Research groups working on solar cells, semiconductor layers and optical coatings need thin cadmium films on wafers and slides. They lay these films in small vacuum chambers, with a 2 inch magnetron gun that knocks metal off a consumable target. They need a cadmium sputtering target disc that fits the guns they already own and is changed by hand.

The gun has a flat, water-cooled copper seat and a clamp ring that bears on the front of the disc. The seat carries the heat and the current. Water reaches the seat at 20 °C and never touches the disc. The disc works in argon after pump-down. Anything foreign on it or in it can end up in the film. Cadmium is toxic, so dust must be kept down, in making and in use.

The maker is a small precision turning shop with one enclosed, extracted lathe for this metal. It holds work by the rim only, having no vacuum chuck or pressure pad, and it cannot melt or roll metal.

| Item | Target or limit |
| --- | --- |
| Yearly volume | 200 |
| Disc size the guns are built for | 50.8 mm diameter, 3.18 mm thick |
| Seat bore, across the guns in use | 51.0 to 51.8 mm |
| Clamp ring bore, across the guns in use | 44.8 to 48.8 mm |
| Continuous power | at least 80 W |
| Cadmium sputtered before a change | at least 9 g |
| Foreign metals in the cadmium | at most 0.02% |
| Chamber pressure reached with the disc fitted | 1 × 10⁻⁶ mbar |
| Factory cost | at most €150 each |

# The design

**What the gun asks of the disc**

The gun fixes the nominal size, 50.8 by 3.18 mm. Four cases govern the rest:

- Heat. All the power is taken as heat that must leave through the back face.
- Growth. The rim must not jam in the tightest seat, 51.0 mm.
- Clamping. The ring must still catch the disc in the loosest seat, 51.8 mm, with the widest ring, 48.8 mm.
- Vacuum. Both faces stand in the same vacuum, so no pressure bends the disc, but trapped gas or oil would spoil the pump-down.

**Decisions**

1. **Solid cadmium through the full thickness.** The alternative is a cadmium layer soldered to a copper backing plate, which spreads heat well and supports the soft metal. But the total thickness is fixed at 3.18 mm. Even a 1 mm copper plate leaves at most 2.18 mm of cadmium, which is 20.27 cm² × 0.218 cm × 8.64 g/cm³ = 38 g. The plasma wears a ring-shaped groove, and I expect only 20 to 35% of the mass to be used before the groove nears the back. At 20% the backed disc gives 7.6 g, short of the 9 g wanted. The solid disc weighs 20.27 × 0.318 × 8.64 = 55.7 g and gives 11 g at the same 20%. It also saves a copper part and a soldering step, which serves the cost aim, and it puts no solder under the groove.

2. **Cadmium of at least 99.99% purity.** This allows 0.01% of other metals, half the limit. The disc stays bare, because a coating would be sputtered into the film.

3. **Plain faces, with no holes, steps or grooves.** The clamp ring already holds the disc, so screw holes would only take away cadmium and trap gas. A plain back gives the seat the most contact.

4. **Diameter 50.8 mm, plus or minus 0.05 mm.** I set the disc's upper temperature at 100 °C. From 20 °C, cadmium grows 50.8 × 30.8 × 10⁻⁶ × 80 = 0.13 mm. The largest disc, 50.85 mm, has 0.15 mm of play in a 51.0 mm seat, so it stays free by about 0.02 mm even if the seat does not grow. A tolerance of plus or minus 0.1 mm would leave 0.10 mm of cold play, and the largest disc could jam at 100 °C.

5. **Thickness 3.18 mm, plus or minus 0.05 mm.** I rate the disc at 94 W, above the 80 W asked. Over the face that is 94 / 20.27 = 4.6 W/cm². The mean temperature drop through the metal is 46,400 W/m² × 0.00318 m / 97 W/m K = 1.5 K. The metal is therefore no obstacle, and the contact with the seat sets the temperature. To keep the disc at 100 °C over 20 °C water, that contact must pass at least 46,400 / 78.5 = 590 W/m² K, which isn't shown yet.

6. **A flat, fine-turned back.** In vacuum, a gap under the disc carries very little heat. I ask for flatness within 0.05 mm, faces parallel within 0.1 mm, and Ra 1.6 µm or finer on both faces.

7. **Edge breaks of 0.1 mm at 45 degrees, front and back.** The back one keeps a burr from holding the disc off its seat. The front one removes the burr that would stand under the clamp ring. They stay small because the clamped band can be narrow. The smallest disc, 50.75 mm, pushed to one side of a 51.8 mm seat, reaches only 0.45 mm under a centred 48.8 mm ring. The 0.1 mm break leaves 0.35 mm of flat there; a 0.5 mm break would leave none.

**Getting a soft disc out of a lathe that grips only the rim**

8. **Turn it from a round of rolled plate.** At 200 a year a casting or blanking die is hard to pay back. Die casting also tends to leave pores, which hold gas. Rolled and annealed plate is dense, with fine grain. Grinding or lapping could press grit into the soft faces and would raise toxic dust, so both faces are finished by turning.

9. **Start from a 53 by 5 mm round.** The rim should be cut in one pass, so that no line runs round it. The first collet holds 1 mm of the thickness, the tool stops 0.2 mm short of it, and facing the back takes 0.3 mm. That leaves 5 − 1.5 = 3.5 mm of turned rim, enough for 3.18 mm. A 4.2 mm plate would leave only 2.7 mm. The price is waste: the round weighs 95 g, so about 40 g becomes chips, which go back to be remelted.

**Bought in**

- Rounds of cadmium 99.99, cast, rolled, annealed and cut by the refiner, with a batch analysis.
- Sealed bags, foam-lined boxes and hazard labels.

**Making**

1. Grip the round 1 mm deep in a step collet. Face the back, break its edge and turn the rim, all in one holding, so that the rim is square to the seat face.
2. Turn the disc round and grip the finished rim lightly, 2 mm deep, in a second step collet. Face the front to thickness, running the tool past the centre so that no pip is left, and break the edge.
3. Cut wet with sharp, polished inserts. Collect the chips and treat used coolant as hazardous waste.
4. Degrease ultrasonically, rinse and dry.
5. Check size, flatness and finish. Weigh each disc: 55.7 g within 1.5 g covers every disc in tolerance and helps to catch a wrong metal.
6. Seal in two bags under argon or vacuum, since cadmium tarnishes in air.

**Fitting to the gun**

The disc is one piece and needs no assembly of its own. Opening the chamber can shake cadmium dust off the shield and walls, and gloves do not keep it out of the lungs. The user instructions, packed in each box, therefore call for filtered extraction and a fitted P3 respirator every time the chamber is opened. They also warn never to bake the chamber with the disc, used liners or coated shield inside.

1. Isolate the supply, vent the chamber, start the extraction, put on the respirator and gloves, and remove the shield, clamp ring and spent disc.
2. Wearing fresh gloves, wipe the seat and lay the disc on it by the rim, centred by eye.
3. Refit the ring and tighten its screws lightly and evenly, because cadmium dents and creeps.
4. Refit the shield and check that it does not touch the disc or ring.
5. Start the water, pump down and admit argon.
6. Raise the power slowly behind a closed shutter to strip the oxide.

**Check against the brief**

| Target | Verdict |
| --- | --- |
| 200 a year | Met: about 4 discs a week, or 8 turning holdings on the one lathe, and no dies |
| 50.8 × 3.18 mm | Met at nominal size; both within 0.05 mm |
| Seat bore 51.0 to 51.8 mm | Met up to 100 °C, where the largest disc is free in the tightest seat by only about 0.02 mm; hotter than about 115 °C it could jam, so the disc temperature must be known before release |
| Clamp ring bore 44.8 to 48.8 mm | Met for overlap with a centred ring, but only 0.35 mm of flat at the worst place; holding to be tested there |
| 80 W continuous | Not shown: the 94 W rating hangs on the seat contact; disc temperature to be tested on the gun, when new and after the clamped rim has crept |
| 9 g sputtered | 11 g expected at 20% use; to be tested |
| Foreign metals 0.02% | Met by the ordered grade, 0.01% at most; confirmed by batch analysis |
| 1 × 10⁻⁶ mbar | To be tested; the disc is bare, degreased and without pockets |
| Dust kept down | Served by wet turning without grinding, and by gloves, a respirator and filtered extraction at each opening; exposure to be tested |
| €150 | Not costed; prices for the round, turning, cleaning and waste are still needed; served by the single solid piece, the absence of dies and the return of chips |

**Weak spots still open**

- Cooling depends on a dry contact pressed only near the rim. A dented back or a dirty seat will run hot. If a sound disc passes 100 °C at 80 W, its back or the clamping must change.
- In a loose seat with a wide ring, the disc must be centred by hand.
- Most of the cadmium is left when the groove ends the disc's life. Users must measure the groove at each venting and return spent discs to the refiner. The groove depth that calls for a change has yet to be set.
- Cadmium evaporates readily, so the chamber needs its own removable liners and must never be baked with the disc, used liners or coated shield inside. Users have still to be asked whether they can fit such liners.

design.py (build123d, millimetres) builds the pieces and their assembly, and ends with product, the parts list, where each made piece names the folder of its shop programs. Its other words: bodies: what moves as one, the first standing still; order: each copy with the way it comes from, and how far; part_of: the larger machine; yearly: how many are made in a year; spec: the ratings, loads, sizes and flows of such a product.

FILE: design.py
import math

from build123d import *


DIAMETER = 50.8  # mate: target 50.8 x 3.18, for the seat and clamp ring of a 2 inch magnetron gun
THICKNESS = 3.18
TOLERANCE = 0.05  # plus or minus, on both; grown 0.13 at 100 C, the disc still clears a 51.0 seat
FRONT_BREAK = 0.1  # 45 degree edge break round the sputter face
BACK_BREAK = 0.1  # keeps burrs off the cooled seat

METAL = "cadmium 99.99"  # least purity in per cent; the only metal that is ordered and shipped
DENSITY = 8.64  # g/cm3, of cadmium
GRAMS = round(math.pi / 4 * DIAMETER**2 * THICKNESS * DENSITY / 1000, 1)
MATERIAL = "zinc"


def make_target_disc():
    with BuildPart() as disc:
        # The back face, on z = 0, is plain and flat to pass heat and current to the gun
        with BuildSketch():
            Circle(DIAMETER / 2)
        extrude(amount=THICKNESS)
        chamfer(disc.faces().sort_by(Axis.Z)[-1].edges(), FRONT_BREAK)
        chamfer(disc.faces().sort_by(Axis.Z)[0].edges(), BACK_BREAK)
    return disc.part


if __name__ == "__main__":
    target_disc = make_target_disc()
    assembly = Compound(children=[
        Location((0, 0, 0)) * target_disc,  # Target disc-1
    ])

product = {
    "name": "Cadmium sputtering target disc",
    "yearly": 200,
    "part_of": "magnetron sputtering gun",
    "pieces": {
        # Bare turned cadmium with no coat
        "Target disc": {"folder": "target_disc", "material": MATERIAL, "order_as": METAL, "finish": "#a2947e metal"},
    },
    "bodies": {"target": ["Target disc-1"]},
    "order": [{"put": ["Target disc-1"]}],
    "spec": {
        "size": [DIAMETER, DIAMETER, THICKNESS],
        "grams": GRAMS,
        "mates": [["Target disc-1", f"target {DIAMETER}"]],
        "vacuum": ["Target disc-1"],
        "mbar": 1e-6,  # base pressure; it sputters in 0.0013 to 0.013 mbar of argon
        "meets": ["Ar plasma"],
        "range_c": [20, 100],
        "watts": 94,  # the limit, 4.65 W/cm2, when clamped to the gun's water-cooled seat
    },
}
